**Hand-turned meat grinder for the home kitchen**

**Who and why**
- Home cooks who mince 300 to 500 g at a time and want no motor, cable or heavy cast machine.
- Many have worktops with thick edges or no overhang, so it must hold itself anywhere on a smooth, level top.

**Goals and targets**
- Mince 500 g of diced meat in 5 minutes at 60 turns a minute, in strands of 5 to 8 mm.
- Take at least 250 ml of diced meat at one filling.
- Accept 40 N on the handle when sinew jams it; nothing may slip, yield or come loose.
- Stand on a smooth patch 150 mm across and hold for a 15-minute job.
- Fix and free with one hand; any twist needed is 1.5 N m at most.
- Leave 30 mm between the handle and the worktop all the way round.
- Give the cook something to push meat down with, so that fingers stay out.
- Keep cutting cleanly through five years of weekly use, with wear taken up by hand.

**Cleaning and safety**
- Everything that meat touches comes apart without tools and is washed by hand at 60 °C.
- No hollow in those parts may trap water, and the cook can see at a glance that the feed passage is clean.
- Food contact to EU 1935/2004 and, for plastics, EU 10/2011.

**Size and mass**
- Stores assembled on a shelf 300 mm deep with 250 mm of headroom.
- Under 1 kg.

**Business**
- 100,000 a year.
- A cheap product: cost matters in every piece.
- We are an ordinary housewares maker. We and our suppliers cast, press, machine, mould, form wire and tube, heat-treat, weld, plate and paint, and buy catalogue hardware.

---

## What 40 N on the handle does

The handle needs a radius. I take 95 mm, which makes 40 × 0.095 = 3.8 N m at the auger. I estimate that meat, thrust and friction need about 3.1 N m, still to be tested. A 70 mm crank would then need 44 N, over the limit.

The grip is 12 mm in radius at its thickest. With the auger's axis 141 mm above the worktop, 141 − 95 − 12 leaves 34 mm for the knuckles.

At the top of the turn the hand pushes sideways, 236 mm above the worktop and 140 mm behind the middle:

- Tipping: 40 × 0.236 = 9.4 N m. Over a rim of 59 mm radius this needs 160 N of hold-down.
- Twisting on the worktop: 40 × 0.140 = 5.6 N m, plus 40 N of sliding. With friction of 0.5 at 57 mm radius this needs 5.6 / (0.5 × 0.057) + 40 / 0.5, about 280 N.

Slip therefore sets the hold.

## Layouts weighed

| Choice | Alternative | Why it loses |
|---|---|---|
| Suction base | Dead weight | 160 N against tipping alone is 16 kg |
| Suction base | Screw clamp | Needs an edge that many worktops lack |
| Clear plastic barrel | Cast aluminium | Over twice the density, and hides leftovers |
| Nut clamps plate, knife and auger together | Plate seated on a fixed shoulder | A 0.3 % spread in the 126 mm between thrust face and plate opens a 0.4 mm gap at the knife |
| Short cam throw | 4 mm throw | 480 × (4 + 0.08 × 16) = 2.5 N m at the knob |

## Suction from half a turn

A cam lifts the middle of a rubber pad while the base's rim holds its edge down. Twice the throw gives 4.5 mm of lift, less about 0.4 mm of play in the eye and the bearings. The space below, a cone frustum from 31 to 56 mm radius, is about 28 cm³. If a 1 mm film of air (10 cm³) was trapped first, 28 / 38 of an atmosphere is still removed, about 74 kPa before play, leaks and the rubber's sag.

Taking the vacuum to act out to 44 mm radius, 280 N needs 280 / (π × 44²), or 46 kPa. At 80 kPa the lifter carries about 480 N.

Knob torque is at most force × (throw + friction × cam and mean journal radii). Greased, with friction of 0.08:

- 280 × (2.25 + 0.08 × 16) = 1.0 N m at the hold needed;
- 480 × (2.25 + 0.08 × 16) = 1.7 N m at full vacuum.

A 1.5 mm throw would bring the second figure under 1.5 N m, but play and the give of the rubber come off its 3 mm of lift first. So the throw stays, and the knob has a lever that the hand pushes instead of twisting: at 70 mm from the shaft, full vacuum takes 1.7 / 0.07 = 24 N, and even the 2.5 N m of a dry cam only 36 N. That is under 8 % of the pad's pull, so the push doesn't slide the base. The rubber's give is still to be tested.

The lever is 80 mm long and its shaft only 63 mm above the worktop, so it swings over the top, from level at the rear to ten degrees below level at the front. Some 40 mm is left under it there for the fingers. The knob's hexagon has one corner cut off, so that it plugs in only that way round.

The shaft stops at 190°, ten degrees past centre, so the pad's pull keeps it locked.

## Moving and cutting the meat

A pusher as short as the knob, 39 mm from face to skirt, would let fingers into the hopper, which is 47 mm deep. So the pusher is a piece of its own. It reaches 45 mm below the rim, where its collar stops it about 3 mm above the flight, and the hand holds it above the collar. It stores in the hopper and stands 30 mm above the rim, within the 36 mm of headroom left.

The flight is left-handed, so a crank turned clockwise from behind feeds forward. Its lead falls from 38 to 17 mm to pack the meat. Eighteen ribs in the barrel keep the meat from turning with the auger; the flight clears them by 0.6 mm.

At the outlet the ring between root and flight tip is about 1,950 mm². Times 17 mm, less some 8 cm³ of flight, that is 25 cm³ a turn. The target needs under 2 cm³, which leaves ample room for slip.

The plate is 62 mm across, the diameter of a size 8 plate, with 21 holes of 6.5 mm. The four-armed knife reaches 27.7 mm radius; the outermost hole edges lie at 26.75 mm.

The nut presses plate, knife and auger against a steel thrust washer. It has 1.3 mm of travel from first touch to the barrel's flange. A wave washer behind the knife follows when meat thrust stretches the barrel. The nut's thread is left-handed, so any drag that passes the plate's keys tightens it.

## Carrying the torque to the worktop

The crank is 7 mm rod. Where its round part ends, 82 mm from the grip's middle, bending is 3,280 / 33.7 = 97 MPa and torsion 3,800 / 67.3 = 56 MPa, together 140 MPa. Plain 304 yields at about 205 MPa.

Inside the hub the rod is flattened to 2.8 × 13.7 mm, and the hand's push bends it across the thin side. If the plastic took no share, bending there would be 3,600 × 6 / (13.7 × 2.8²) = 200 MPa, with torsion of 3,800 / (0.29 × 13.7 × 2.8²), about 120 MPa, on top: together some 290 MPa. So I use cold-drawn rod, which is stronger; its yield must be specified above that, and this joint is to be tested.

The barrel's T-shaped foot slides into the base with 0.1 mm of play, and a finger latch holds it. Nine cross ribs stiffen its neck. I estimate 26 MPa there, against some 43 MPa at yield, to be tested.

## Pieces and how they are made

At 100,000 a year moulds and press tools pay for themselves.

| Piece | Material | Process and what it asks |
|---|---|---|
| Base | ABS | Moulded; 2.5 mm walls, drafted guide, shaft holes reached from one side |
| Pad | Natural rubber | Pressed over the lifter; flash kept to the outer edge |
| Lifter | PA6-GF30 | Moulded; thinned blade |
| Cam shaft | Acetal | Moulded; cored from the knob's end |
| Knob | ABS | Moulded with its lever, a channel open toward the base; slides form the hooks |
| Barrel | Copolyester | Moulded in polished halves; the bore widens to the outlet |
| Auger | Acetal | Moulded over the knife pin; hollow root, sloping flanks |
| Auger plug | Acetal | Moulded, welded in by ultrasound |
| Knife pin | 304 | Cold headed, knurled |
| Knife | 420 | Stamped, hardened, ground |
| Plate | 420 | Pierced, blanked, hardened, ground |
| Ring nut | ABS | Moulded, thread turned |
| Crank | 304 | Rod flattened, bent, polished |
| Hub | Acetal | Moulded over the crank |
| Grip, grip cap | PP | Moulded, snapped together |
| Pusher | PP | Moulded; a cup, drafted both ways from its collar |
| Thrust washer 25 × 35 × 1 | 304 | Bought |
| Wave washer 12 × 18 × 0.2 | 301 | Bought |
| Push-on washer, 7 mm | 301 | Bought |

Turning the nut's thread keeps its mould simple but adds a chucking to every nut. An unscrewing core should be costed against it.

## Putting it together

1. Mould the pad on the lifter, the auger on the pin and the hub on the crank; weld in the plug.
2. Lower the base over the lifter's blade.
3. Grease the cam shaft and push it through until it snaps; snap on the knob.
4. Slide the barrel in from the front until the latch drops.
5. Put the thrust washer on the auger's tail and insert the auger. Add wave washer, knife, plate and nut.
6. Fit grip, push-on washer and cap to the crank, and plug the crank in.
7. Set the pusher in the hopper.

## Check against the brief

| Target | Verdict |
|---|---|
| 500 g in 5 minutes | To be tested; swept volume is ample |
| 5 to 8 mm strands | Met: 6.5 mm holes |
| 250 ml filling | Met: about 340 ml |
| 40 N on the handle | To be tested: the crank's round rod holds by calculation, but its flat in the hub, the foot and slip on a wet worktop are unproven |
| 150 mm patch | Met: 128 mm pad |
| Hold for 15 minutes | To be tested |
| Twist of 1.5 N m | Met: the hand pushes a lever and needn't twist; 24 N at full vacuum, 36 N if the cam runs dry |
| 30 mm under the handle | Met: 34 mm |
| Pusher | Met: it reaches 45 mm into the 47 mm of hopper, and its collar keeps the fingers above the rim; it costs one more moulding |
| Five years of clean cutting | To be tested |
| Tool-free washing, no water in hollows, visible passage | Met in layout: the auger's hollow is welded shut, its open socket and the pusher drain mouth down, and the barrel is clear; the weld and 60 °C washing to be tested |
| Food contact | To be tested |
| Shelf 300 × 250 mm | Met: 267 mm long, 244 mm high with the crank down and the pusher in the hopper |
| Under 1 kg | Estimated 770 g; to be weighed |
| Low cost | Not costed |

Weak spots still open:

- Only the auger tail's close fit and the loaded washer seal the rear. Juice that passes runs down the outside. If tests show more than a trace, the tail needs a seal.
- An overtightened nut makes the crank heavy. The friction it adds has to be worked out against the 3.8 N m.
- With a short auger in a long barrel, I estimate only 0.5 mm of nut travel left when hand-tight. Five years' wear must be worked out against that; if it is more, the gap between nut and flange must grow, and with it the 1.5 mm of room behind the plate and before the barrel's mouth.
- The grip is not sealed, so a soaked crank must be left to drain. The main way out is the 0.2 mm gap round the rod; if that holds water, the grip needs a drain hole.

design.py (build123d, millimetres) builds the pieces and their assembly, and ends with product, the parts list, where each made piece names the folder of its shop programs. Its other words: bodies: what moves as one, the first standing still; joins: how the copies of a body hold; joints: a tree, each at 0 in the pose drawn; flexible: thin and springy; stops: copies that meet at the end of a range; loops: pins that close a linkage; order: each copy with the way it comes from, and how far; show: about six seconds of the product at work; comes_out: pulls right out; along: threaded on before the wire is fixed; flexes: a piece that bends as the hinge; yearly: how many are made in a year; spec: the ratings, loads, sizes and flows of such a product; lead: screwed in along its way.

FILE: design.py
"""Hand meat grinder on a suction base. The auger lies along X, the knob points to -Y."""
import math

from build123d import *

HEIGHT, AXIS_Z, SHAFT_Z = 214, 141, 63
DRAFT = 0.6
SLOPE = math.tan(math.radians(DRAFT))
PLAY = 0.2  # a side, between mouldings that slide or run
BARB = 0.6

# Pad and lifter
PAD_R, PAD_T, PAD_LIP_Z = 64, 3, 6.5
DISC_R, DISC_T, DISC_COVER, DISC_BARE = 31, 3.5, 2, 19  # the lifter's disc, the rubber round it and the radius left bare on top
BLADE_HALF, BLADE_TOP, BLADE_T, YOKE_T, EYE_L, RIM_W = 16, 81, 2.6, 4.5, 13, 3.5
BOSS_Z, DISC_TOP = DISC_T + 2 * DISC_COVER, DISC_T + DISC_COVER
DISC_ROOF = [(DISC_R, DISC_TOP - 0.3), (0, DISC_TOP + 0.3), (-DISC_R, DISC_TOP - 0.3)]  # draft from the parting

# Base
BASE_R, BASE_TAPER, BASE_TOP, BASE_WALL = 59.5, 0.16, 128, 2.5
BAND_R, BAND_Z, SADDLE_R = 59, 14, 32
RAIL_REAR, RAIL_FRONT, RAIL_Z, RAIL_T, RAIL_HALF, NECK_HALF = -38.5, 25, 103.2, 3.2, 13, 8
RAIL_PLAY = 0.1  # all round the rail, when it is home in its slot
POCKETS, POCKET_X, POCKET_PITCH, POCKET_W = 8, -31.5, 7.3, 5  # between the ribs of the neck
LATCH_X, LATCH_END, LATCH_W, LATCH_T, LATCH_DEPTH = 40, 52, 12, 2, 0.8
GUIDE_Z, GUIDE_X, GUIDE_Y, GUIDE_WALL = 42, 16.8, 7.5, 3  # the lifter's guide at its mouth
DECK_Z = RAIL_Z - 1 - BASE_WALL
LATCH_Z = RAIL_Z - 0.2 - RAIL_PLAY - SLOPE * (LATCH_X - RAIL_REAR)  # the slot's floor at the notch

# Cam shaft and knob: stations from the middle of the base
THROW, LOCK_ANGLE = 2.25, 190  # locks 10 degrees past centre
SHAFT_R, JOURNAL_R, CAM_R, STEM_R, SHAFT_END, SHAFT_HEX = 13, 10.5, 8, 5.5, 52, 19
COLLAR_AT, COLLAR_R, LUG_W, CAM_END, STEM_END, ARROW_END = 11.1, 15, 6, -7, -10.1, -25.5
HOOK_AT, HOOK_X, KNOB_HOLLOW, WINDOW_L, CLIP_W = 27.5, 8.7, 15, 4, 5  # where the knob's hooks catch in the shaft
KNOB_R, KNOB_IN, KNOB_STEP, KNOB_FACE, KNOB_WALL = 27.5, 36, 56, 75, 2.2
LEVER_AT, LEVER_T, LEVER_R, LEVER_W = 54, 16, 80, 18  # longer than the shaft is high, so it swings over the top

# Barrel: stations along the auger's axis
TAIL_X, THRUST_X, WALL_X, FLANGE_X, MOUTH_X = -51.5, -41, -38, 69, 87.5
TAKE_UP = 1.5  # room behind the plate and before the mouth, so that the nut clamps the cutting set
BARREL_WALL, BORE_R, BORE_TAPER, MOUTH_R, REAR_FLANGE_R, FRONT_FLANGE_R = 3, 23.5, 0.065, 31.2, 29, 40
RIBS, CREST_R, CREST_TAPER = 18, 22.7, 0.046
KEY_W, KEY_R, KEY_EDGE = 4, 29.2, 0.4
HOPPER_WALL = 2.8
HOPPER = [(0, 5, 31, 26.5), (9, 5, 36, 31), (24, 4, 42.5, 37.5), (44, 3, 48.5, 45), (63, 1.5, 53, 50.5)]  # height, centre, half length, half width
HOPPER_RIM = (HEIGHT - AXIS_Z, 1, 55, 52.5)
PUSHER_R, PUSHER_REACH, PUSHER_TOP = 28, 45, 30  # its reach below the hopper's rim and its height above
SLEEVE_R, THREAD_R, THREAD_TOP, THREAD_PLAY = 35.2, 38, 39.6, 0.3  # the barrel's root, the nut's crest and the barrel's crest
PITCH, THREAD_LAND, THREAD_ANGLE, THREAD_X = 5, 1.5, 20, 74.7  # trapezoidal, left hand
THREAD_FLANK = math.tan(math.radians(THREAD_ANGLE / 2))
GROOVE_LAND, RELIEF_X, RELIEF_W = THREAD_LAND + 0.4, MOUTH_X - 0.6, 3  # in the nut
GROOVE_X = THREAD_X + (GROOVE_LAND - THREAD_LAND) / 2 + THREAD_PLAY * THREAD_FLANK - 0.02  # the loaded flanks touch

# Auger and cutting set
ROOT_R, TAIL_R, DISC_X = 12, 12.4, WALL_X + 0.7
LAND_R, NOSE_R = 15, 9.5  # the auger's thrust face and the recess for the knife's spring
SOCKET_HEX, SOCKET_END, PLUG_X, PLUG_T, PLUG_R, CORE_END = 18, -27, -13.5, 2.5, 8.6, 64.5
STUD_X, STUD_R = -21, 3.5  # the neck of the plug's stud, where the hub's clips catch
FLIGHT_X, FLIGHT_TURNS, LEAD_REAR, LEAD_FRONT, FLIGHT_GAP = -26, 3.75, 38, 17, 0.6
FLIGHT_TIP, FLANK = 3.6, 0.25  # a thicker flight would sink in the mould
WASHER_BORE, WASHER_D, WASHER_T = 25, 35, 1  # DIN 988 shim ring
WAVE_BORE, WAVE_D, WAVE_T, WAVE_HIGH = 12.2, 18, 0.2, 0.8  # wave washer, 1.4 high when free, 25 N as fitted
PIN_X, PIN_HEAD_D, PIN_HEAD, PIN_SQUARE, PIN_CORNER, PIN_D = 66.5, 15, 11, 9, 1.5, 8
KNIFE_R, KNIFE_T, KNIFE_ARM, KNIFE_HUB, BEVEL, BEVEL_START = 27.7, 2.8, 9, 9.3, 35, 9.2
PLATE_D, PLATE_T, HOLE_D = 62, 2.3, 6.5  # the diameter of a size 8 mincer plate
HOLE_RINGS = [(13.5, 7, 90), (23.5, 14, 0)]  # radius, count, first angle
SHOULDER_X, PLATE_X = THRUST_X + WASHER_T, MOUTH_X - PLATE_T
KNIFE_X = PLATE_X - KNIFE_T
NOSE_X = KNIFE_X - WAVE_HIGH
SQUARE_L, PIN_L = PLATE_X - 0.6 - PIN_X, MOUTH_X + 3 - PIN_X
NUT_X, NUT_END, NUT_R, NUT_VALLEY, NUT_LOBES, NUT_EDGE = 73, 93.5, 44.2, 41.5, 15, 1
NUT_OPEN, WEB_X = 27, MOUTH_X + TAKE_UP

# Crank and grip
ROD_D, CRANK_R, BEND_R, BEND_ANGLE, CRANK_POSE = 7, 95, 10.5, 84, -11
HUB_X, ELBOW_X = -56, -90.5
ROD_X, FLAT_L, HUB_END = -32, 18, -29
FLAT_X = ROD_X - FLAT_L / 2
GRIP_L, GRIP_R, GRIP_WALL, FLUTES, CAP_L, CAP_R = 44, 11.6, 2, 10, 23, 12
GRIP_MOUTH, GRIP_FLOOR, SPIGOT_L, SPIGOT_R, BEAD, SEAM = 4.5, 7.5, 7, CAP_R - GRIP_WALL - 0.05, 0.4, 0.2
CAP_SEAT, END_PLAY = 20.5, 0.3  # the floor of the cap's socket for the rod's end, and the grip's play each way
KNEE_X = ELBOW_X - CRANK_R / math.tan(math.radians(BEND_ANGLE))
BEND_CUT = BEND_R * math.tan(math.radians(BEND_ANGLE / 2))
GRIP_X = KNEE_X - BEND_CUT + GRIP_MOUTH - 1
ROD_END = GRIP_X - GRIP_L - CAP_SEAT + END_PLAY

ON_FLOOR = (Align.CENTER, Align.CENTER, Align.MIN)
ON_AXIS = Pos(0, 0, AXIS_Z)
ON_SHAFT = Pos(0, 0, SHAFT_Z) * Rot(90, 0, 0)
ON_CRANK = ON_AXIS * Rot(CRANK_POSE, 0, 0)
ON_GRIP = ON_CRANK * Pos(GRIP_X, 0, -CRANK_R) * Rot(0, -90, 0)


def station(x):
    """Lays a piece's Z along the auger's axis, at x."""
    return Plane.YZ.offset(x).location


def turned(points, axis=Axis.X, corners=None, mode=Mode.ADD):
    """Revolves an outline of (along, radius) points; corners: {point number: fillet radius}."""
    with BuildSketch(Plane.XY if axis == Axis.X else Plane.ZX) as outline:
        with BuildLine():
            Polyline(points, close=True)
        make_face()
        for k, radius in (corners or {}).items():
            fillet(outline.vertices().sort_by_distance((*points[k], 0))[0], radius)
    return revolve(outline.sketch, axis, mode=mode)


def lofted(*sections):
    """A ruled solid through polygons."""
    return Solid.make_loft([Wire.make_polygon(points) for points in sections], ruled=True)


def round_about(shape, axis, count):
    return [shape.rotate(axis, 360 * k / count) for k in range(count)]


def hexagon(across):
    return RegularPolygon(across / 2, 6, major_radius=False, rotation=30)


def keyed_hexagon(across):
    """One corner is cut off, so that it fits only one way."""
    hexagon(across)
    with Locations((0, across / 2 - 0.4)):
        Rectangle(2 * across, 2 * across, mode=Mode.INTERSECT)


def base_r(z):
    return BASE_R - BASE_TAPER * z


def bore_r(x):
    return BORE_R + BORE_TAPER * (x - WALL_X)


def crest_r(x):
    return CREST_R + CREST_TAPER * (x - WALL_X)


def thread(root, crest, land, start, turns):
    """A left-hand ridge round X, from radius root out to radius crest, where it is land wide."""
    half = land / 2 + (crest - root) * THREAD_FLANK
    section = Face(Wire.make_polygon([(root, 0, -half), (crest, 0, -land / 2), (crest, 0, land / 2), (root, 0, half)]))
    turn = Solid.sweep(section, Edge.make_helix(PITCH, PITCH, root, lefthand=True), is_frenet=True)
    return [station(start + k * PITCH) * turn for k in turns]


def rail(front, grow=0, lean=0):
    # The T-shaped rail of the barrel's foot, which widens toward the front; grown all round, it is the slot
    sections = []
    for x in (RAIL_REAR, front):
        g = grow + SLOPE * (x - RAIL_REAR)
        half = [(0, -g - 0.2), (RAIL_HALF + g, -g), (RAIL_HALF + g, RAIL_T + g - 0.2), (NECK_HALF + g + 0.8, RAIL_T + g), (NECK_HALF + g, RAIL_T + g + 0.8), (NECK_HALF + g, 14)]
        sections.append([(x - lean * z * (x == RAIL_REAR), y, RAIL_Z + z) for y, z in half + [(-y, z) for y, z in half[:0:-1]]])
    return lofted(*sections)


def rail_slot():
    # A sliding fit on the whole rail; its closed floor falls to the open front, so that drips run out
    return rail(BASE_R + 30, RAIL_PLAY, lean=0.04)


def pad_body():
    """A flat diaphragm with a lip that is stretched round the base's band, and a boss for the lifter's disc."""
    with BuildPart() as body:
        turned([(0, 0), (0, PAD_R), (3.5, PAD_R - 0.5), (PAD_LIP_Z, BAND_R + 1.2), (PAD_LIP_Z, BAND_R - 0.8), (PAD_T, BAND_R - 0.6),
                (PAD_T, DISC_R + 6), (BOSS_Z, DISC_R + 3), (BOSS_Z, DISC_BARE + 1), (DISC_COVER + 1, DISC_BARE - 1), (DISC_COVER + 1, 0)], Axis.Z, {2: 3, 6: 3, 7: 2})
    return body.part


def make_pad():
    with BuildPart() as pad:
        add(pad_body())
        add(make_lifter(), mode=Mode.SUBTRACT)
    return pad.part


def make_lifter():
    # Hangs on the cam and lifts the middle of the pad
    cam_z, slot = SHAFT_Z - THROW, 2 * CAM_R + 1.5 * PLAY
    with BuildPart() as lifter:
        # Disc, with holes that key the rubber
        with BuildSketch(Plane.YZ):
            Polygon((-DISC_R, DISC_COVER), (DISC_R, DISC_COVER), *DISC_ROOF, align=None)
        extrude(amount=DISC_R, both=True)
        Cylinder(DISC_R - 0.1, BOSS_Z, align=ON_FLOOR, mode=Mode.INTERSECT)
        with PolarLocations(24, 10, 18):
            Cylinder(3, BOSS_Z, align=ON_FLOOR, mode=Mode.SUBTRACT)
        # Blade, thinned between its rims
        with BuildSketch(Plane.XZ) as blade:
            with Locations((0, DISC_TOP - 1)):
                Rectangle(2 * BLADE_HALF, BLADE_TOP - DISC_TOP + 1, align=(Align.CENTER, Align.MIN))
            fillet(blade.vertices().group_by(Axis.Y)[-1], 10)
        extrude(amount=YOKE_T / 2, both=True)
        with BuildSketch(Plane.XZ.offset(BLADE_T / 2), Plane.XZ.offset(-YOKE_T / 2)):
            with Locations((0, BOSS_Z + 2)):
                RectangleRounded(2 * (BLADE_HALF - RIM_W), cam_z - CAM_R - BOSS_Z - 8, 3, align=(Align.CENTER, Align.MIN))
        extrude(amount=(YOKE_T - BLADE_T) / 2, mode=Mode.SUBTRACT)
        # Long oval eye for the cam
        with BuildSketch(Plane.XZ):
            with Locations((0, cam_z)):
                SlotCenterToCenter(2 * (THROW + PLAY), slot + 6)
        extrude(amount=EYE_L / 2, both=True, taper=DRAFT)
        with BuildSketch(Plane.XZ):
            with Locations((0, cam_z)):
                SlotCenterToCenter(2 * (THROW + PLAY), slot)
        extrude(amount=EYE_L / 2, both=True, taper=-DRAFT, mode=Mode.SUBTRACT)
    return lifter.part


def base_room(wall):
    """The inside of the base, under its saddle and the housing of the rail's slot."""
    roof, deck, half = BASE_TOP - wall, DECK_Z + BASE_WALL - wall, RAIL_HALF + 0.6 + wall
    with BuildPart() as room:
        turned([(PAD_T, 0), (PAD_T, BAND_R - wall), (BAND_Z, base_r(BAND_Z) - wall), (roof, base_r(roof) - wall), (roof, 0)], Axis.Z, {3: 5 - wall})
        with Locations(ON_AXIS):
            Cylinder(SADDLE_R + wall, 2 * BASE_R, rotation=(0, 90, 0), mode=Mode.SUBTRACT)
        with BuildSketch(Plane.YZ):
            Polygon((-half, deck), (half, deck), (half + 0.5, deck + 15), (-half - 0.5, deck + 15), align=None)
        extrude(amount=BASE_R, both=True, mode=Mode.SUBTRACT)
    return room.part


def shaft_bores():
    """The knob's hole and the two bearings of the cam shaft, in line."""
    with BuildPart() as bores:
        turned([(STEM_END - 4, 0), (STEM_END - 4, STEM_R + PLAY), (0, STEM_R + PLAY), (0, JOURNAL_R + PLAY), (KNOB_IN, JOURNAL_R + PLAY),
                (KNOB_IN, KNOB_R + 0.3), (BASE_R, KNOB_R + 0.3), (BASE_R, 0)], Axis.Z)
    return ON_SHAFT * bores.part


def make_base():
    stop_z = SHAFT_Z + LUG_W / 2
    with BuildPart() as base:
        turned([(PAD_T, 0), (PAD_T, BAND_R), (PAD_LIP_Z, BAND_R - 0.1), (BAND_Z - 0.5, BAND_R - 1), (BAND_Z, base_r(BAND_Z)),
                (BASE_TOP, base_r(BASE_TOP)), (BASE_TOP, 0)], Axis.Z, {5: 5})
        with Locations(ON_AXIS):
            Cylinder(SADDLE_R, 2 * BASE_R, rotation=(0, 90, 0), mode=Mode.SUBTRACT)
        fillet(base.edges(Select.NEW), 1)
        add(base_room(BASE_WALL), mode=Mode.SUBTRACT)
        # Guide for the lifter, which also carries the cam shaft
        with BuildSketch(Plane.XY.offset(GUIDE_Z)):
            Rectangle(2 * (GUIDE_X + GUIDE_WALL), 2 * (GUIDE_Y + GUIDE_WALL))
        extrude(amount=DECK_Z + 0.5 - GUIDE_Z, taper=-DRAFT)
        with BuildSketch(Plane.XY.offset(GUIDE_Z)):
            Rectangle(2 * GUIDE_X, 2 * GUIDE_Y)
        extrude(amount=DECK_Z - GUIDE_Z, taper=DRAFT, mode=Mode.SUBTRACT)
        # Four ribs hang it on the walls of the rail's slot; the ends of the near two stop the shaft's lug
        with BuildSketch(Plane.XY.offset(stop_z)):
            with GridLocations(2 * GUIDE_X + GUIDE_WALL - 0.4, 2 * GUIDE_Y + 10, 2, 2):
                Rectangle(GUIDE_WALL, 6)
        extrude(amount=DECK_Z + 0.5 - stop_z, taper=-DRAFT)
        with Locations(ON_SHAFT * Rot(0, 0, -LOCK_ANGLE) * Pos(GUIDE_X, 0, COLLAR_AT - PLAY)):
            Box(12, LUG_W, LUG_W + 1, align=ON_FLOOR, mode=Mode.SUBTRACT)
        add([shaft_bores(), rail_slot()], mode=Mode.SUBTRACT)
        # Blind notch for the barrel's latch
        with Locations((LATCH_X + PLAY, 0, LATCH_Z - LATCH_DEPTH - 0.1)):
            Box(4, LATCH_W + 1, 2, align=(Align.MAX, Align.CENTER, Align.MIN), mode=Mode.SUBTRACT)
    return base.part


def cam_shaft_core():
    # The stepped hexagon socket for the knob, whose hollow runs on into the cam and the stem
    with BuildPart() as core:
        with BuildSketch(Plane.XY.offset(KNOB_IN)):
            keyed_hexagon(SHAFT_HEX)
        extrude(amount=SHAFT_END - KNOB_IN, taper=-DRAFT)
        with BuildSketch(Plane.XY.offset(KNOB_IN)):
            keyed_hexagon(2 * HOOK_X + PLAY)
        extrude(amount=COLLAR_AT + 2.5 - KNOB_IN, taper=DRAFT)
        for y, radius, end in ((0, JOURNAL_R - 2.8, GUIDE_Y + 1.8), (-THROW, CAM_R - 2.8, CAM_END + 2.8), (0, STEM_R - 2.7, STEM_END + 2.4)):
            with BuildSketch(Plane.XY.offset(COLLAR_AT + 2.5)):
                with Locations((0, y)):
                    Circle(radius)
            extrude(amount=end - COLLAR_AT - 2.5, taper=1)
    return core.part


def make_cam_shaft():
    # Z points to the knob; the cam hangs down when the pad is released
    near, wing = GUIDE_Y - 0.6, STEM_R + PLAY + 0.4
    with BuildPart() as shaft:
        turned([(STEM_END, 0), (STEM_END, STEM_R - 0.2), (STEM_END + 0.2, STEM_R), (near - 0.2, STEM_R), (near, JOURNAL_R - 0.4), (near + 0.4, JOURNAL_R), (COLLAR_AT, JOURNAL_R), (COLLAR_AT + 0.1, COLLAR_R),
                (COLLAR_AT + 2.4, COLLAR_R), (COLLAR_AT + 3, SHAFT_R), (SHAFT_END, SHAFT_R), (SHAFT_END, 0)], Axis.Z)
        cam = turned([(CAM_END, 0), (CAM_END + 0.1, CAM_R - 1), (CAM_END + 1.3, CAM_R), (near + 1, CAM_R), (near + 1, 0)], Axis.Z, mode=Mode.PRIVATE)
        add(Pos(0, -THROW) * cam)
        # Cored lug that meets the two stops
        lug = Plane.YZ.offset(SHAFT_R - 1) * Pos(0, COLLAR_AT + 0.2 + LUG_W / 2)
        with BuildSketch(lug):
            Rectangle(LUG_W, LUG_W)
        extrude(amount=8, taper=DRAFT)
        with BuildSketch(lug * Pos(0, 0, -1.5)):
            Circle(1.2)
        extrude(amount=9.5, taper=-DRAFT, mode=Mode.SUBTRACT)
        # Arrowhead whose wings spring out behind the far bearing
        with BuildSketch(Plane.YZ):
            half = [(1.2, STEM_END), (1.2, ARROW_END + 3), (2.3, ARROW_END + 3), (wing - 1.4, -COLLAR_AT), (wing, -COLLAR_AT), (3.2, ARROW_END + 1.5), (1.5, ARROW_END)]
            Polygon(*half, *[(-y, z) for y, z in half[::-1]], align=None)
        extrude(amount=2, both=True)
        add(cam_shaft_core(), mode=Mode.SUBTRACT)
        # Windows for the knob's hooks
        with BuildSketch(Plane.YZ):
            with Locations((0, HOOK_AT - WINDOW_L / 2)):
                Rectangle(CLIP_W + 1, WINDOW_L)
        extrude(amount=SHAFT_R + 1, both=True, taper=-DRAFT, mode=Mode.SUBTRACT)
    return shaft.part


def lobes(z, tip_r, tip_angle, flank_r, corner):
    """The knob's outline: three round tips and three hollow flanks."""
    at = lambda r, a: Vector(r, 0, z).rotate(Axis.Z, a)
    edges = []
    for a in (60, 180, 300):
        edges.append(Edge.make_three_point_arc(at(tip_r, a - tip_angle), at(tip_r, a), at(tip_r, a + tip_angle)))
        edges.append(Edge.make_three_point_arc(at(tip_r, a + tip_angle), at(flank_r, a + 60), at(tip_r, a + 120 - tip_angle)))
    outline = Face(Wire(edges))
    return outline.fillet_2d(corner, outline.vertices())


def knob_body(inset):
    """The knob's outside, or with an inset the room in it: a round skirt, three lobes and a dished face."""
    with BuildPart() as body:
        # The skirt leaves the mould toward the base, inside and out, since the lever overhangs it
        mouth, step = (KNOB_R - inset, KNOB_R - 0.3 - inset) if inset else (KNOB_R - 0.3, KNOB_R)
        turned([(KNOB_IN, 0), (KNOB_IN, mouth), (KNOB_STEP - inset, step), (KNOB_STEP + 2 - inset, 14), (KNOB_STEP + 2 - inset, 0)], Axis.Z, {2: 1.5})
        loft([lobes(KNOB_STEP - 4, KNOB_R - 0.5 - inset, 21 - 2 * inset, 19.5 - inset, 3.5 - inset), lobes(KNOB_FACE - inset, KNOB_R - 1.8 - inset, 16.5 - 2 * inset, 15.5 - inset, 3.5 - inset)])
        if not inset:
            fillet(body.edges().group_by(Axis.Z)[-1], 2.2)
        with Locations((0, 0, KNOB_FACE - inset + 43.5)):
            Sphere(45, rotation=(90, 0, 0), mode=Mode.SUBTRACT)
    return body.part


def knob_lever(start, inset):
    """The lever's outside, or with an inset the room in it, which is open toward the base."""
    with BuildPart() as lever:
        with BuildSketch(Plane.XY.offset(LEVER_AT)):
            with Locations((-start, 0)):
                RectangleRounded(LEVER_R - inset - start, LEVER_W - 2 * inset, 7 - inset, align=(Align.MAX, Align.CENTER))
        extrude(amount=LEVER_T - inset, taper=DRAFT)
        if not inset:
            fillet(lever.edges().group_by(Axis.Z)[-1], 1.5)
    return lever.part

def make_knob():
    floor, back, ledge = KNOB_FACE - KNOB_WALL - 1.5, KNOB_HOLLOW / 2, HOOK_AT - 0.1
    with BuildPart() as knob:
        add(knob_body(0))
        add(knob_lever(15, 0))
        add(knob_body(KNOB_WALL), mode=Mode.SUBTRACT)
        add(knob_lever(KNOB_R + 0.5, KNOB_WALL), mode=Mode.SUBTRACT)
        # Hollow hexagon that drives the cam shaft and stands on the step of its socket
        with BuildSketch(Plane.XY.offset(KNOB_IN)):
            keyed_hexagon(SHAFT_HEX - PLAY)
        extrude(amount=floor + 1.8 - KNOB_IN, taper=-DRAFT)
        with BuildSketch(Plane.XY.offset(KNOB_IN)):
            keyed_hexagon(KNOB_HOLLOW)
        extrude(amount=floor - KNOB_IN, taper=DRAFT, mode=Mode.SUBTRACT)
        # Two hooks with sloping backs: a firm pull frees the knob
        with BuildSketch(Plane.XZ):
            Polygon((back, KNOB_IN), (back + 0.15, ledge - 3.4), (HOOK_X - 0.1, ledge - 3.4), (HOOK_X + BARB, ledge - 1.1), (HOOK_X + BARB, ledge - 0.5),
                    (HOOK_X - 0.1, ledge), (HOOK_X, KNOB_IN), align=None)
            mirror(about=Plane.YZ)
        extrude(amount=CLIP_W / 2, both=True)
    return knob.part


def hopper_section(z, x, a, b, grow):
    """A square with bowed sides and round corners."""
    full = lambda v: math.copysign(abs(v) ** 0.62, v)
    angles = [math.radians(k) for k in range(9, 360, 18)]
    points = [(x + (a + grow) * full(math.cos(t)), (b + grow) * full(math.sin(t)), z) for t in angles]
    return Wire([Edge.make_spline(points, periodic=True, parameters=list(range(len(points) + 1)))])


def hopper(inset):
    """The hopper's outside, or with an inset the room in it: a bowl, and a slightly wider band with an eased rim."""
    (step_z, *step), (rim_z, *rim) = HOPPER[-1], HOPPER_RIM
    bowl = Solid.make_loft([hopper_section(*row, -inset) for row in HOPPER])
    band = [(step_z, *step, -inset), (step_z + 0.8, *step, 0.6 - inset), (rim_z - 0.7, *rim, -inset), (rim_z, *rim, 0.6 - inset if inset else -0.6)]
    return bowl.fuse(Solid.make_loft([hopper_section(*row) for row in band], ruled=True))

def foot():
    # The rail under the barrel; its neck is cored to a web and close ribs, which carry the crank's torque
    wide = RAIL_HALF + 2
    with BuildPart() as part:
        add(rail(RAIL_FRONT))
        with BuildSketch():
            Polygon((RAIL_REAR, 0), (RAIL_REAR + 0.3, -wide), (RAIL_FRONT - 0.3, -wide), (RAIL_FRONT, 0), (RAIL_FRONT - 0.3, wide), (RAIL_REAR + 0.3, wide), align=None)
        extrude(amount=AXIS_Z, mode=Mode.INTERSECT)
        for x in (POCKET_X + k * POCKET_PITCH for k in range(POCKETS)):
            with BuildSketch(Plane.XZ.offset(1.8)):
                with Locations((x, RAIL_Z + RAIL_T + 0.4 + SLOPE * (x - RAIL_REAR))):
                    RectangleRounded(POCKET_W, 15, 1.5, align=(Align.CENTER, Align.MIN))
            pocket = extrude(amount=NECK_HALF + 1, taper=-1, mode=Mode.PRIVATE)
            add([pocket, pocket.mirror(Plane.XZ)], mode=Mode.SUBTRACT)
        # Latch with a square back; a finger lifts its end to slide the barrel off
        low = LATCH_Z + 0.4
        with BuildSketch(Plane.XZ):
            Polygon((RAIL_FRONT - 1, low), (LATCH_X - 3.5, low), (LATCH_X - 0.8, LATCH_Z - LATCH_DEPTH), (LATCH_X, LATCH_Z - LATCH_DEPTH), (LATCH_X, low),
                    (LATCH_END, low), (LATCH_END, low + LATCH_T), (RAIL_FRONT + 1, low + LATCH_T), (RAIL_FRONT - 1, low + LATCH_T + 1.5), align=None)
        extrude(amount=LATCH_W / 2, both=True, taper=DRAFT)
    return Pos(0, 0, -AXIS_Z) * part.part


def barrel_body():
    """The barrel before it is hollowed: bearing cone, rear flange, tube, front flange, thread, hopper and foot."""
    rear = WALL_X - BARREL_WALL
    with BuildPart() as body:
        turned([(TAIL_X, 0), (TAIL_X, 15.5), (rear, 21), (rear + 0.2, REAR_FLANGE_R), (WALL_X, REAR_FLANGE_R), (WALL_X + 0.3, BORE_R + BARREL_WALL),
                (FLANGE_X - 0.3, bore_r(FLANGE_X) + BARREL_WALL), (FLANGE_X, FRONT_FLANGE_R), (FLANGE_X + 2.7, FRONT_FLANGE_R), (FLANGE_X + 3, SLEEVE_R),
                (MOUTH_X, SLEEVE_R), (MOUTH_X, 0)], corners={1: 1, 2: 1.5, 3: 1.2, 4: 1, 6: 1.5, 7: 0.6, 9: 0.6})
        # The thread stands high on a thin sleeve, so that the wall needs no coring, and runs in at the mouth
        lead_in = turned([(NUT_X, 0), (NUT_X, THREAD_TOP + 0.05), (MOUTH_X - 3.5, THREAD_TOP + 0.05), (MOUTH_X - 0.8, SLEEVE_R - 0.1), (MOUTH_X - 0.8, 0)], mode=Mode.PRIVATE)
        add([turn & lead_in for turn in thread(SLEEVE_R - 0.3, THREAD_TOP, THREAD_LAND, THREAD_X, range(3))])
        add(hopper(0))
        add(foot())
    return body.part


def barrel_bore():
    """The room in the barrel: the tail's bearing, the thrust washer's seat and the bore, less the ribs, which end short of the plate, and the plate's two keys."""
    cone_end, key_start = (WALL_X + (r - BORE_R) / BORE_TAPER for r in (MOUTH_R, KEY_R - 1.5))
    seat = WASHER_D / 2 + PLAY
    with BuildPart() as bore:
        turned([(TAIL_X, 0), (TAIL_X, TAIL_R + 0.05), (THRUST_X, TAIL_R + 0.15), (THRUST_X, seat), (WALL_X, seat + 0.3), (WALL_X, BORE_R),
                *((x, bore_r(x) + 0.1) for x in (0, 40)), (cone_end, MOUTH_R), (MOUTH_X, MOUTH_R + 0.1), (MOUTH_X, 0)])
        rib = lofted(*([(x, y, crest_r(x) + z) for y, z in ((-0.6, 0), (0.6, 0), (1.9, 3.5), (-1.9, 3.5))] for x in (WALL_X, PLATE_X - TAKE_UP)))
        add(round_about(rib, Axis.X, RIBS), mode=Mode.SUBTRACT)
        # The keys' edges are chamfered, so that the plate's round-cornered notches slide on them
        key = lofted(*([(x, -w, r + KEY_EDGE), (x, KEY_EDGE - w, r), (x, w - KEY_EDGE, r), (x, w, r + KEY_EDGE), (x, w, MOUTH_R + 1), (x, -w, MOUTH_R + 1)]
                       for x, w, r in ((key_start, KEY_W / 2 + 0.8, KEY_R - 0.8), (MOUTH_X, KEY_W / 2, KEY_R))))
        add(round_about(key, Axis.X, 2), mode=Mode.SUBTRACT)
    return bore.part


def make_barrel():
    with BuildPart() as barrel:
        add(barrel_body())
        for room in (hopper(HOPPER_WALL), barrel_bore()):
            add(room, mode=Mode.SUBTRACT)
    return barrel.part


def make_pusher():
    """A cup whose closed foot pushes the meat down. Its collar is dished into the hopper's mouth and stops on the rim, clear of the flight."""
    rim_z, *rim = HOPPER_RIM
    foot_z, top = rim_z - PUSHER_REACH, rim_z + PUSHER_TOP
    layer = lambda low, high, grow: Solid.make_loft([hopper_section(low, *rim, grow), hopper_section(high, *rim, grow + 0.2)], ruled=True)
    with BuildPart() as pusher:
        add(layer(rim_z, rim_z + 2, 1.3))
        add(layer(rim_z - 3, rim_z + 1, -3.8))
        add(layer(rim_z - 1, rim_z + 3, -5.8), mode=Mode.SUBTRACT)
        turned([(foot_z, 0), (foot_z, PUSHER_R - 0.5), (rim_z - 2, PUSHER_R), (top, PUSHER_R - 0.3), (top, 0)], Axis.Z, {1: 3, 3: 0.8})
        turned([(foot_z + 2.2, 0), (foot_z + 2.2, PUSHER_R - 2.8), (top, PUSHER_R - 2), (top, 0)], Axis.Z, {1: 2}, mode=Mode.SUBTRACT)
    return pusher.part


def flight(turn):
    """The left-hand flight after so many turns: its place along X, its angle and its lead, which shortens toward the knife."""
    lead = LEAD_REAR + (LEAD_FRONT - LEAD_REAR) * turn / FLIGHT_TURNS
    return FLIGHT_X + turn * (LEAD_REAR + lead) / 2, -45 - 360 * turn, lead


def flight_section(turn):
    """A round tip and hollow flanks, which slope enough to leave the mould."""
    x, angle, lead = flight(turn)
    tip = crest_r(x) - FLIGHT_GAP
    radii = (ROOT_R - 1.5, (ROOT_R + tip) / 2 - 1, tip - 1.5)
    rear, front = ([(x + side * (FLIGHT_TIP / 2 + FLANK * lead / math.tau * math.log(radii[2] / r)), r, 0) for r in radii] for side in (-1, 1))
    arcs = [Edge.make_three_point_arc(*points) for points in (rear, (rear[2], (x, tip, 0), front[2]), front[::-1])]
    return Wire([*arcs, Edge.make_line(front[0], rear[0])]).rotate(Axis.X, angle)


def auger_room():
    # The hexagon socket for the crank's hub, the plug's seat, and the hollow of the root, which the plug shuts for good
    with BuildPart() as room:
        with BuildSketch(Plane.YZ.offset(TAIL_X)):
            hexagon(SOCKET_HEX)
        extrude(amount=SOCKET_END - TAIL_X, taper=DRAFT)
        turned([(SOCKET_END, 0), (SOCKET_END, PLUG_R + 0.1), (PLUG_X - PLUG_T, PLUG_R), (PLUG_X, PLUG_R), (PLUG_X, PLUG_R - 0.3),
                (CORE_END, PLUG_R - 0.3 - SLOPE * (CORE_END - PLUG_X)), (CORE_END, 0)], corners={5: 0.5})
    return room.part


def make_auger():
    disc = CREST_R - FLIGHT_GAP
    with BuildPart() as auger:
        # Tail, a narrow thrust face close round it, a disc that keeps the meat off that, root, and a nose whose rim backs the knife
        turned([(TAIL_X, 0), (TAIL_X, TAIL_R - 0.1), (SHOULDER_X, TAIL_R), (SHOULDER_X, LAND_R), (DISC_X, LAND_R + 0.2), (DISC_X, disc), (DISC_X + 2, disc),
                (DISC_X + 2.4, ROOT_R), (KNIFE_X, ROOT_R - 0.8), (KNIFE_X, NOSE_R), (NOSE_X, NOSE_R - 0.1), (NOSE_X, 0)], corners={7: 0.8})
        add(Solid.make_loft([flight_section(k / 16) for k in range(round(16 * FLIGHT_TURNS) + 1)]))
        add([auger_room(), station(PIN_X) * make_knife_pin()], mode=Mode.SUBTRACT)
    return auger.part


def make_auger_plug():
    # Welded in all round. Its stud is round, so the hub's clips catch it whichever way the hexagon goes in
    back, head = PLUG_X - PLUG_T, STUD_R + BARB + 0.1
    with BuildPart() as plug:
        turned([(STUD_X - 4.5, 0), (STUD_X - 4.4, STUD_R - 0.6), (STUD_X - 1.5, head), (STUD_X - 0.5, head), (STUD_X, STUD_R), (back - 0.1, STUD_R),
                (back, PLUG_R), (PLUG_X, PLUG_R), (PLUG_X, 1.7), (STUD_X - 2.3, 1.4), (STUD_X - 2.3, 0)], corners={5: 0.8})
    return plug.part


def make_knife_pin():
    # A round knurled head in the auger, a square for the knife, a journal for the plate
    with BuildPart() as pin:
        turned([(0, 0), (0, PIN_HEAD_D / 2), (PIN_HEAD, PIN_HEAD_D / 2), (PIN_HEAD, PIN_D / 2), (PIN_L - 1, PIN_D / 2), (PIN_L, PIN_D / 2 - 1), (PIN_L, 0)], Axis.Z, {1: 0.5, 2: 0.5})
        with BuildSketch():
            RectangleRounded(PIN_SQUARE, PIN_SQUARE, PIN_CORNER)
        extrude(amount=SQUARE_L)
    return pin.part


def knife_blank():
    with BuildSketch() as blank:
        with PolarLocations(0, 4):
            Rectangle(KNIFE_R + 2, KNIFE_ARM, align=(Align.MIN, Align.CENTER))
        Circle(KNIFE_HUB)
        Circle(KNIFE_R, mode=Mode.INTERSECT)
        fillet(blank.vertices(), 1.6)
        RectangleRounded(PIN_SQUARE + PLAY, PIN_SQUARE + PLAY, PIN_CORNER, mode=Mode.SUBTRACT)
    return blank.sketch


def make_knife():
    # The top face runs on the plate; the four leading edges are bevelled behind it
    edge, run = KNIFE_ARM / 2, KNIFE_T / math.tan(math.radians(BEVEL))
    with BuildPart() as knife:
        extrude(knife_blank(), KNIFE_T)
        bevel = lofted(*([(x, edge - run, 0), (x, edge, 0), (x, edge, KNIFE_T)] for x in (BEVEL_START, KNIFE_R + 1)))
        add(round_about(bevel, Axis.Z, 4), mode=Mode.SUBTRACT)
    return knife.part


def plate_blank():
    with BuildSketch() as blank:
        Circle(PLATE_D / 2)
        with PolarLocations(KEY_R - PLAY, 2, 90):
            Rectangle(5, KEY_W + 2 * PLAY, align=(Align.MIN, Align.CENTER), mode=Mode.SUBTRACT)
        fillet(blank.vertices().filter_by(lambda v: abs(v.X) < KEY_W), 0.6)
        Circle((PIN_D + PLAY) / 2, mode=Mode.SUBTRACT)
        for radius, count, first in HOLE_RINGS:
            with PolarLocations(radius, count, first):
                Circle(HOLE_D / 2, mode=Mode.SUBTRACT)
    return blank.sketch


def make_plate():
    with BuildPart() as plate:
        extrude(plate_blank(), PLATE_T)
    return plate.part


def nut_blank():
    step = 360 / NUT_LOBES
    at = lambda r, a: Vector(-r, 0).rotate(Axis.Z, a)
    with BuildPart() as nut:
        with BuildSketch(Plane.YZ.offset(NUT_X)) as scallops:
            with BuildLine():
                for k in range(NUT_LOBES):
                    ThreePointArc(at(NUT_VALLEY, (k - 0.5) * step), at(NUT_R, k * step), at(NUT_VALLEY, (k + 0.5) * step))
            make_face()
            fillet(scallops.vertices(), 2.5)
        extrude(amount=NUT_END - NUT_X, taper=DRAFT)
        fillet(nut.faces().sort_by(Axis.X)[-1].edges(), 3)
        fillet(nut.faces().sort_by(Axis.X)[0].edges(), NUT_EDGE)
        # The thick web stands clear of the barrel's mouth; a land on it passes inside the keys and presses the plate
        turned([(NUT_X, 0), (NUT_X, THREAD_R + 1.4), (NUT_X + 1.3, THREAD_R + 0.1), (WEB_X, THREAD_R - 0.05), (WEB_X, KEY_R - THREAD_PLAY),
                (MOUTH_X, KEY_R - THREAD_PLAY - 0.1), (MOUTH_X, NUT_OPEN), (NUT_END, NUT_OPEN + 0.5), (NUT_END, 0)], mode=Mode.SUBTRACT)
    return nut.part


def make_ring_nut():
    root = THREAD_TOP + THREAD_PLAY
    with BuildPart() as nut:
        add(nut_blank())
        # Relief and thread are cut in the moulding, for want of an unscrewing core
        turned([(RELIEF_X - RELIEF_W - (root - THREAD_R + 1), THREAD_R - 1), (RELIEF_X - RELIEF_W, root + 0.05), (RELIEF_X, root + 0.05), (RELIEF_X, THREAD_R - 1)], mode=Mode.SUBTRACT)
        bore = turned([(NUT_X - 1, 0), (NUT_X - 1, NUT_R), (MOUTH_X - 1, NUT_R), (MOUTH_X - 1, 0)], mode=Mode.PRIVATE)
        for turn in thread(THREAD_R - 0.5, root, GROOVE_LAND, GROOVE_X, range(-1, 3)):
            add(turn & bore, mode=Mode.SUBTRACT)
    return nut.part


def make_crank():
    flat_end = ROD_X - FLAT_L
    round_start = flat_end - 1.2 * ROD_D
    with BuildPart() as crank:
        with BuildLine() as path:
            FilletPolyline((round_start, 0, 0), (ELBOW_X, 0, 0), (KNEE_X, 0, -CRANK_R), (ROD_END, 0, -CRANK_R), radius=BEND_R)
        with BuildSketch(Plane.YZ.offset(round_start)):
            Circle(ROD_D / 2)
        sweep(path=path.line)
        with BuildSketch(Plane.YZ.offset(flat_end)) as flat:
            RectangleRounded(0.4 * ROD_D, 1.96 * ROD_D, 0.1)
        extrude(amount=FLAT_L)
        with BuildSketch(Plane.YZ.offset(round_start), mode=Mode.PRIVATE) as rod:
            RectangleRounded(ROD_D - 0.04, ROD_D - 0.04, ROD_D / 2 - 0.05)
        loft([flat.sketch, rod.sketch])
    return crank.part


def hub_body():
    """Its origin is the middle of the crank's flat."""
    across, start, tip = SOCKET_HEX - PLAY, TAIL_X - 0.2, STUD_X + 3.2
    with BuildPart() as hub:
        # Hexagon, with two channels that keep the wall even
        with BuildSketch(Plane.YZ.offset(start)):
            hexagon(across)
            with PolarLocations(across / 2, 2):
                Trapezoid(7.5, 7.5, 88, rotation=90, mode=Mode.SUBTRACT)
        extrude(amount=HUB_END - start, taper=DRAFT)
        turned([(start, 0), (start, ROOT_R), (HUB_END - 0.4, ROOT_R), (HUB_END, 0)], mode=Mode.INTERSECT)
        # Two clips for the plug's stud; their backs slope, so that a firm pull frees the crank
        with BuildSketch(Plane.XZ):
            z = STUD_R + BARB + PLAY
            Polygon((HUB_END - 1, z), (STUD_X - 0.5, z), (STUD_X + 0.1, STUD_R + 0.1), (STUD_X + 1, STUD_R + 0.1), (tip, z + 0.3), (tip, z + 1.4), (HUB_END - 1, z + 1.8), align=None)
            mirror(about=Plane.XZ)
        extrude(amount=CLIP_W / 2, both=True)
        turned([(HUB_X - 0.3, 0), (HUB_X, ROOT_R - 0.1), (TAIL_X - 0.1, ROOT_R - 0.1), (TAIL_X + 0.2, 0)], corners={1: 2})
    return Pos(-FLAT_X) * hub.part


def make_hub():
    with BuildPart() as hub:
        add(hub_body())
        add(Pos(-FLAT_X) * make_crank(), mode=Mode.SUBTRACT)
    return hub.part


def bead(start, r):
    # Outline points of the ring that snaps the cap on the grip
    return [(start + 2.1, r - 0.05), (start + 2.6, r + BEAD), (start + 5.4, r - 0.1)]


def make_grip():
    """Z runs from the crank's bend to the cap. The recess in its mouth clears the bend; the floor runs on the rod and bears on the push-on washer."""
    small, end, bore, room = GRIP_R - 0.8, GRIP_L + SPIGOT_L, ROD_D / 2 + PLAY, SPIGOT_R - 1.4
    with BuildPart() as grip:
        turned([(0, small - 2.8), (0, small), (GRIP_L - SEAM, GRIP_R), (GRIP_L, SPIGOT_R), *bead(GRIP_L, SPIGOT_R), (end, SPIGOT_R - 0.3),
                (end, room), (GRIP_FLOOR, room - SLOPE * (end - GRIP_FLOOR)), (GRIP_FLOOR, bore), (GRIP_MOUTH, bore), (GRIP_MOUTH, small - 3)], Axis.Z, {1: 2.2})
        flute = Solid.make_loft([Wire.make_circle(4, Plane((r + 3.5, 0, z))) for z, r in ((0, small), (GRIP_L, GRIP_R))])
        add(round_about(flute, Axis.Z, FLUTES), mode=Mode.SUBTRACT)
    return grip.part


def make_grip_cap():
    bore, socket, mouth = CAP_R - GRIP_WALL, ROD_D / 2 + PLAY, CAP_SEAT - 8
    with BuildPart() as cap:
        turned([(0, CAP_R), (CAP_L, CAP_R - 0.4), (CAP_L, 0), (CAP_L - GRIP_WALL, 0), (CAP_L - GRIP_WALL, bore - 0.4), *bead(0, bore)[::-1], (0, bore)], Axis.Z, {1: 10, 4: 8})
        # Socket that runs on the rod's end and keeps the grip off the bend
        turned([(mouth, socket + 0.4), (mouth, socket + 1.3), (CAP_SEAT + 0.6, socket + 1.4), (CAP_SEAT + 0.6, 0), (CAP_SEAT, 0), (CAP_SEAT, socket - 0.07), (mouth + 0.6, socket)], Axis.Z)
    return cap.part


def make_push_on_washer():
    # Its teeth bite the rod and keep the grip on
    with BuildPart() as washer:
        turned([(0, 7.5), (0.3, 7.5), (0.3, 5.5), (1.3, ROD_D / 2 - 0.04), (1, ROD_D / 2 - 0.04), (0, 5.4)], Axis.Z)
    return washer.part


def make_thrust_washer():
    with BuildPart() as washer:
        Cylinder(WASHER_D / 2, WASHER_T, align=ON_FLOOR)
        Hole(WASHER_BORE / 2)
    return washer.part


def make_wave_washer():
    # Three waves, at its working height; it keeps the knife on the plate when the meat's thrust stretches the barrel
    rise = (WAVE_HIGH - WAVE_T) / 2
    turns = [math.radians(k) for k in range(0, 360, 10)]
    rims = [Edge.make_spline([(d / 2 * math.cos(t), d / 2 * math.sin(t), rise + rise * math.cos(3 * t)) for t in turns], periodic=True) for d in (WAVE_BORE, WAVE_D)]
    with BuildPart() as washer:
        extrude(Face.make_surface_from_curves(*rims), amount=WAVE_T, dir=(0, 0, 1))
    return washer.part

if __name__ == "__main__":
    assembly = Compound(children=[
        Location() * make_base(),  # Base-1
        Location() * make_pad(),  # Pad-1
        Location() * make_lifter(),  # Lifter-1
        ON_SHAFT * make_cam_shaft(),  # Cam shaft-1
        ON_SHAFT * make_knob(),  # Knob-1
        ON_AXIS * make_barrel(),  # Barrel-1
        ON_AXIS * station(THRUST_X) * make_thrust_washer(),  # Thrust washer-1
        ON_CRANK * make_auger(),  # Auger-1
        ON_CRANK * make_auger_plug(),  # Auger plug-1
        ON_CRANK * station(PIN_X) * make_knife_pin(),  # Knife pin-1
        ON_CRANK * station(NOSE_X) * make_wave_washer(),  # Wave washer-1
        ON_CRANK * station(KNIFE_X) * make_knife(),  # Knife-1
        ON_AXIS * station(PLATE_X) * make_plate(),  # Plate-1
        ON_AXIS * make_ring_nut(),  # Ring nut-1
        ON_CRANK * make_crank(),  # Crank-1
        ON_CRANK * Pos(FLAT_X) * make_hub(),  # Hub-1
        ON_GRIP * make_grip(),  # Grip-1
        ON_GRIP * Pos(0, 0, GRIP_FLOOR + END_PLAY) * make_push_on_washer(),  # Push-on washer-1
        ON_GRIP * Pos(0, 0, GRIP_L) * make_grip_cap(),  # Grip cap-1
        ON_AXIS * make_pusher(),  # Pusher-1
    ])

RED, WHITE, STEEL = "#e60a1e plastic", "white plastic", "stainless steel"
FRONT, REAR, UP, SIDE = [1, 0, 0], [-1, 0, 0], [0, 0, 1], [0, -1, 0]
AXIS_AT, GRIP_AT = [0, 0, AXIS_Z], list(ON_GRIP.position)
product = {
    "name": "Hand meat grinder with suction base",
    "yearly": 100000,
    "pieces": {
        "Base": {"folder": "base", "material": "ABS", "finish": RED},
        "Pad": {"folder": "pad", "material": "rubber NR", "finish": "black rubber"},
        "Lifter": {"folder": "lifter", "material": "PA6-GF30", "finish": WHITE},
        "Cam shaft": {"folder": "cam_shaft", "material": "acetal (POM)", "finish": WHITE},
        "Knob": {"folder": "knob", "material": "ABS", "finish": WHITE},
        "Barrel": {"folder": "barrel", "material": "copolyester", "finish": "clear"},
        "Thrust washer": {"bought": "shim ring 25 x 35 x 1, stainless steel, DIN 988", "material": "stainless steel 304", "finish": STEEL},
        "Auger": {"folder": "auger", "material": "acetal (POM)", "finish": WHITE},
        "Auger plug": {"folder": "auger_plug", "material": "acetal (POM)", "finish": WHITE},
        "Knife pin": {"folder": "knife_pin", "material": "stainless steel 304", "finish": STEEL},
        "Wave washer": {"bought": "wave spring washer 12 x 18 x 0.2, stainless, 25 N", "material": "stainless spring steel 301", "finish": STEEL, "flexible": True},
        "Knife": {"folder": "knife", "material": "stainless steel 420", "finish": STEEL},
        "Plate": {"folder": "plate", "material": "stainless steel 420", "finish": STEEL},
        "Ring nut": {"folder": "ring_nut", "material": "ABS", "finish": RED},
        "Crank": {"folder": "crank", "material": "stainless steel 304", "finish": "polished stainless steel"},  # cold-drawn rod, harder than the plain grade
        "Hub": {"folder": "hub", "material": "acetal (POM)", "finish": WHITE},
        "Grip": {"folder": "grip", "material": "PP", "finish": WHITE},
        "Push-on washer": {"bought": "push-on retaining washer 7 x 15 x 1.3, stainless", "material": "stainless spring steel 301", "finish": STEEL},
        "Grip cap": {"folder": "grip_cap", "material": "PP", "finish": WHITE},
        "Pusher": {"folder": "pusher", "material": "PP", "finish": WHITE},
    },
    "bodies": {
        "frame": ["Base-1", "Pad-1", "Barrel-1", "Thrust washer-1", "Plate-1"],  # washer and keyed plate lie loose until the nut is tight; the pad's middle rises with the lifter
        "rotor": ["Auger-1", "Auger plug-1", "Knife pin-1", "Wave washer-1", "Knife-1", "Hub-1", "Crank-1", "Push-on washer-1"],  # the knife slides on its square
        "grip": ["Grip-1", "Grip cap-1"],
        "knob": ["Cam shaft-1", "Knob-1"],
        "lifter": ["Lifter-1"],
        "nut": ["Ring nut-1"],
        "pusher": ["Pusher-1"],
    },
    "joins": [
        ["Pad-1", "Lifter-1", "overmould"],
        ["Pad-1", "Base-1", "press"],  # the lip is stretched on; the lifter is what keeps the pad under the base
        ["Barrel-1", "Base-1", "snap"],  # a sliding rail, with a latch that is lifted for washing
        ["Cam shaft-1", "Base-1", "snap"],
        ["Knob-1", "Cam shaft-1", "snap"],
        ["Auger-1", "Knife pin-1", "overmould"],
        ["Auger plug-1", "Auger-1", "weld"],
        ["Hub-1", "Crank-1", "overmould"],
        ["Hub-1", "Auger plug-1", "snap"],  # the hexagon carries the torque; the clips are detents that let go for washing
        ["Push-on washer-1", "Crank-1", "press"],
        ["Grip cap-1", "Grip-1", "snap"],
    ],

    "joints": [
        {"name": "crank", "type": "hinge", "on": "frame", "moves": "rotor", "at": AXIS_AT, "axis": FRONT},
        {"name": "grip", "type": "hinge", "on": "rotor", "moves": "grip", "at": GRIP_AT, "axis": FRONT},
        {"name": "knob", "type": "hinge", "on": "frame", "moves": "knob", "at": [0, 0, SHAFT_Z], "axis": [0, 1, 0], "range": [0, LOCK_ANGLE]},
        {"name": "lift", "type": "slide", "on": "frame", "moves": "lifter", "at": [0, 0, DISC_COVER / 2], "axis": UP, "range": [0, 2 * THROW], "flexes": "Pad-1"},
        {"name": "nut", "type": "screw", "on": "frame", "moves": "nut", "at": AXIS_AT, "axis": FRONT, "pitch": -PITCH, "range": [-1170, 0], "comes_out": True},
        {"name": "pusher", "type": "slide", "on": "frame", "moves": "pusher", "at": [0, 0, HEIGHT], "axis": UP, "range": [0, PUSHER_REACH], "comes_out": True},
    ],
    "loops": [{"between": ["lifter", "knob"], "type": "slot", "at": [0, 0, SHAFT_Z - THROW], "axis": [0, 1, 0], "along": FRONT}],
    "stops": [
        {"joint": "knob", "at": 0, "between": ["Cam shaft-1", "Base-1"]},
        {"joint": "knob", "at": LOCK_ANGLE, "between": ["Cam shaft-1", "Base-1"]},
        {"joint": "pusher", "at": 0, "between": ["Pusher-1", "Barrel-1"]},
        {"joint": "nut", "at": 0, "between": ["Ring nut-1", "Plate-1"]},  # the nut presses plate, knife and auger against the thrust washer
    ],
    "order": [
        {"put": ["Lifter-1"]},
        {"put": ["Pad-1"], "from": [0, 0, -1], "travel": 10},  # pressed round the lifter's disc and through its holes in the mould
        {"put": ["Base-1"], "from": UP, "travel": 110},
        {"put": ["Cam shaft-1"], "from": SIDE, "travel": 90},  # with silicone grease on the cam and both journals
        {"put": ["Knob-1"], "from": SIDE, "travel": 35},
        {"put": ["Barrel-1"], "from": FRONT, "travel": 110},
        {"group": "screw", "steps": [
            {"put": ["Knife pin-1"]},
            {"put": ["Auger-1"], "from": REAR, "travel": 20},  # moulded round the pin
            {"put": ["Auger plug-1"], "from": REAR, "travel": 40},
            {"put": ["Thrust washer-1"], "from": REAR, "travel": 15},
        ]},
        {"put": ["@screw"], "from": FRONT, "travel": 145},
        {"put": ["Wave washer-1"], "from": FRONT, "travel": 15},
        {"put": ["Knife-1"], "from": FRONT, "travel": 15},
        {"put": ["Plate-1"], "from": FRONT, "travel": 15},
        {"put": ["Ring nut-1"], "from": FRONT, "travel": 20, "lead": -PITCH, "at": AXIS_AT},
        {"group": "handle", "steps": [
            {"put": ["Crank-1"]},
            {"put": ["Hub-1"], "from": FRONT, "travel": 30},  # moulded round the flat
            {"put": ["Grip-1"], "from": REAR, "travel": 70},
            {"put": ["Push-on washer-1"], "from": REAR, "travel": 60},  # by a tube that bottoms on the rod's end, which sets the end play
            {"put": ["Grip cap-1"], "from": REAR, "travel": 25},
        ]},
        {"put": ["@handle"], "from": REAR, "travel": 40},
        {"put": ["Pusher-1"], "from": UP, "travel": 60},
    ],
    "show": [
        {"move": {"knob": LOCK_ANGLE}, "seconds": 1.5},
        {"move": {"crank": 1080, "grip": -1080}, "seconds": 4.5, "steady": True},
    ],
    "spec": {
        "size": [None, PAD_R + KNOB_FACE, HEIGHT + PUSHER_TOP],
        "loads": [{"joint": "crank", "newton_metres": 3.8}, {"joint": "knob", "newton_metres": 2.5}],  # 40 N on the grip; the knob against the full vacuum with its cam run dry
        "work": [{"drive": "knob", "by": "hand", "out": "lift", "travel": 2 * THROW, "newtons": 480}],  # 80 kPa of vacuum under the raised middle of the pad
        "flows": [{"of": "meat", "in": [PUSHER_R + 12, 0, HEIGHT - 10], "out": [MOUTH_X + 2, HOLE_RINGS[1][0], AXIS_Z], "bore": 5}],
    },
}
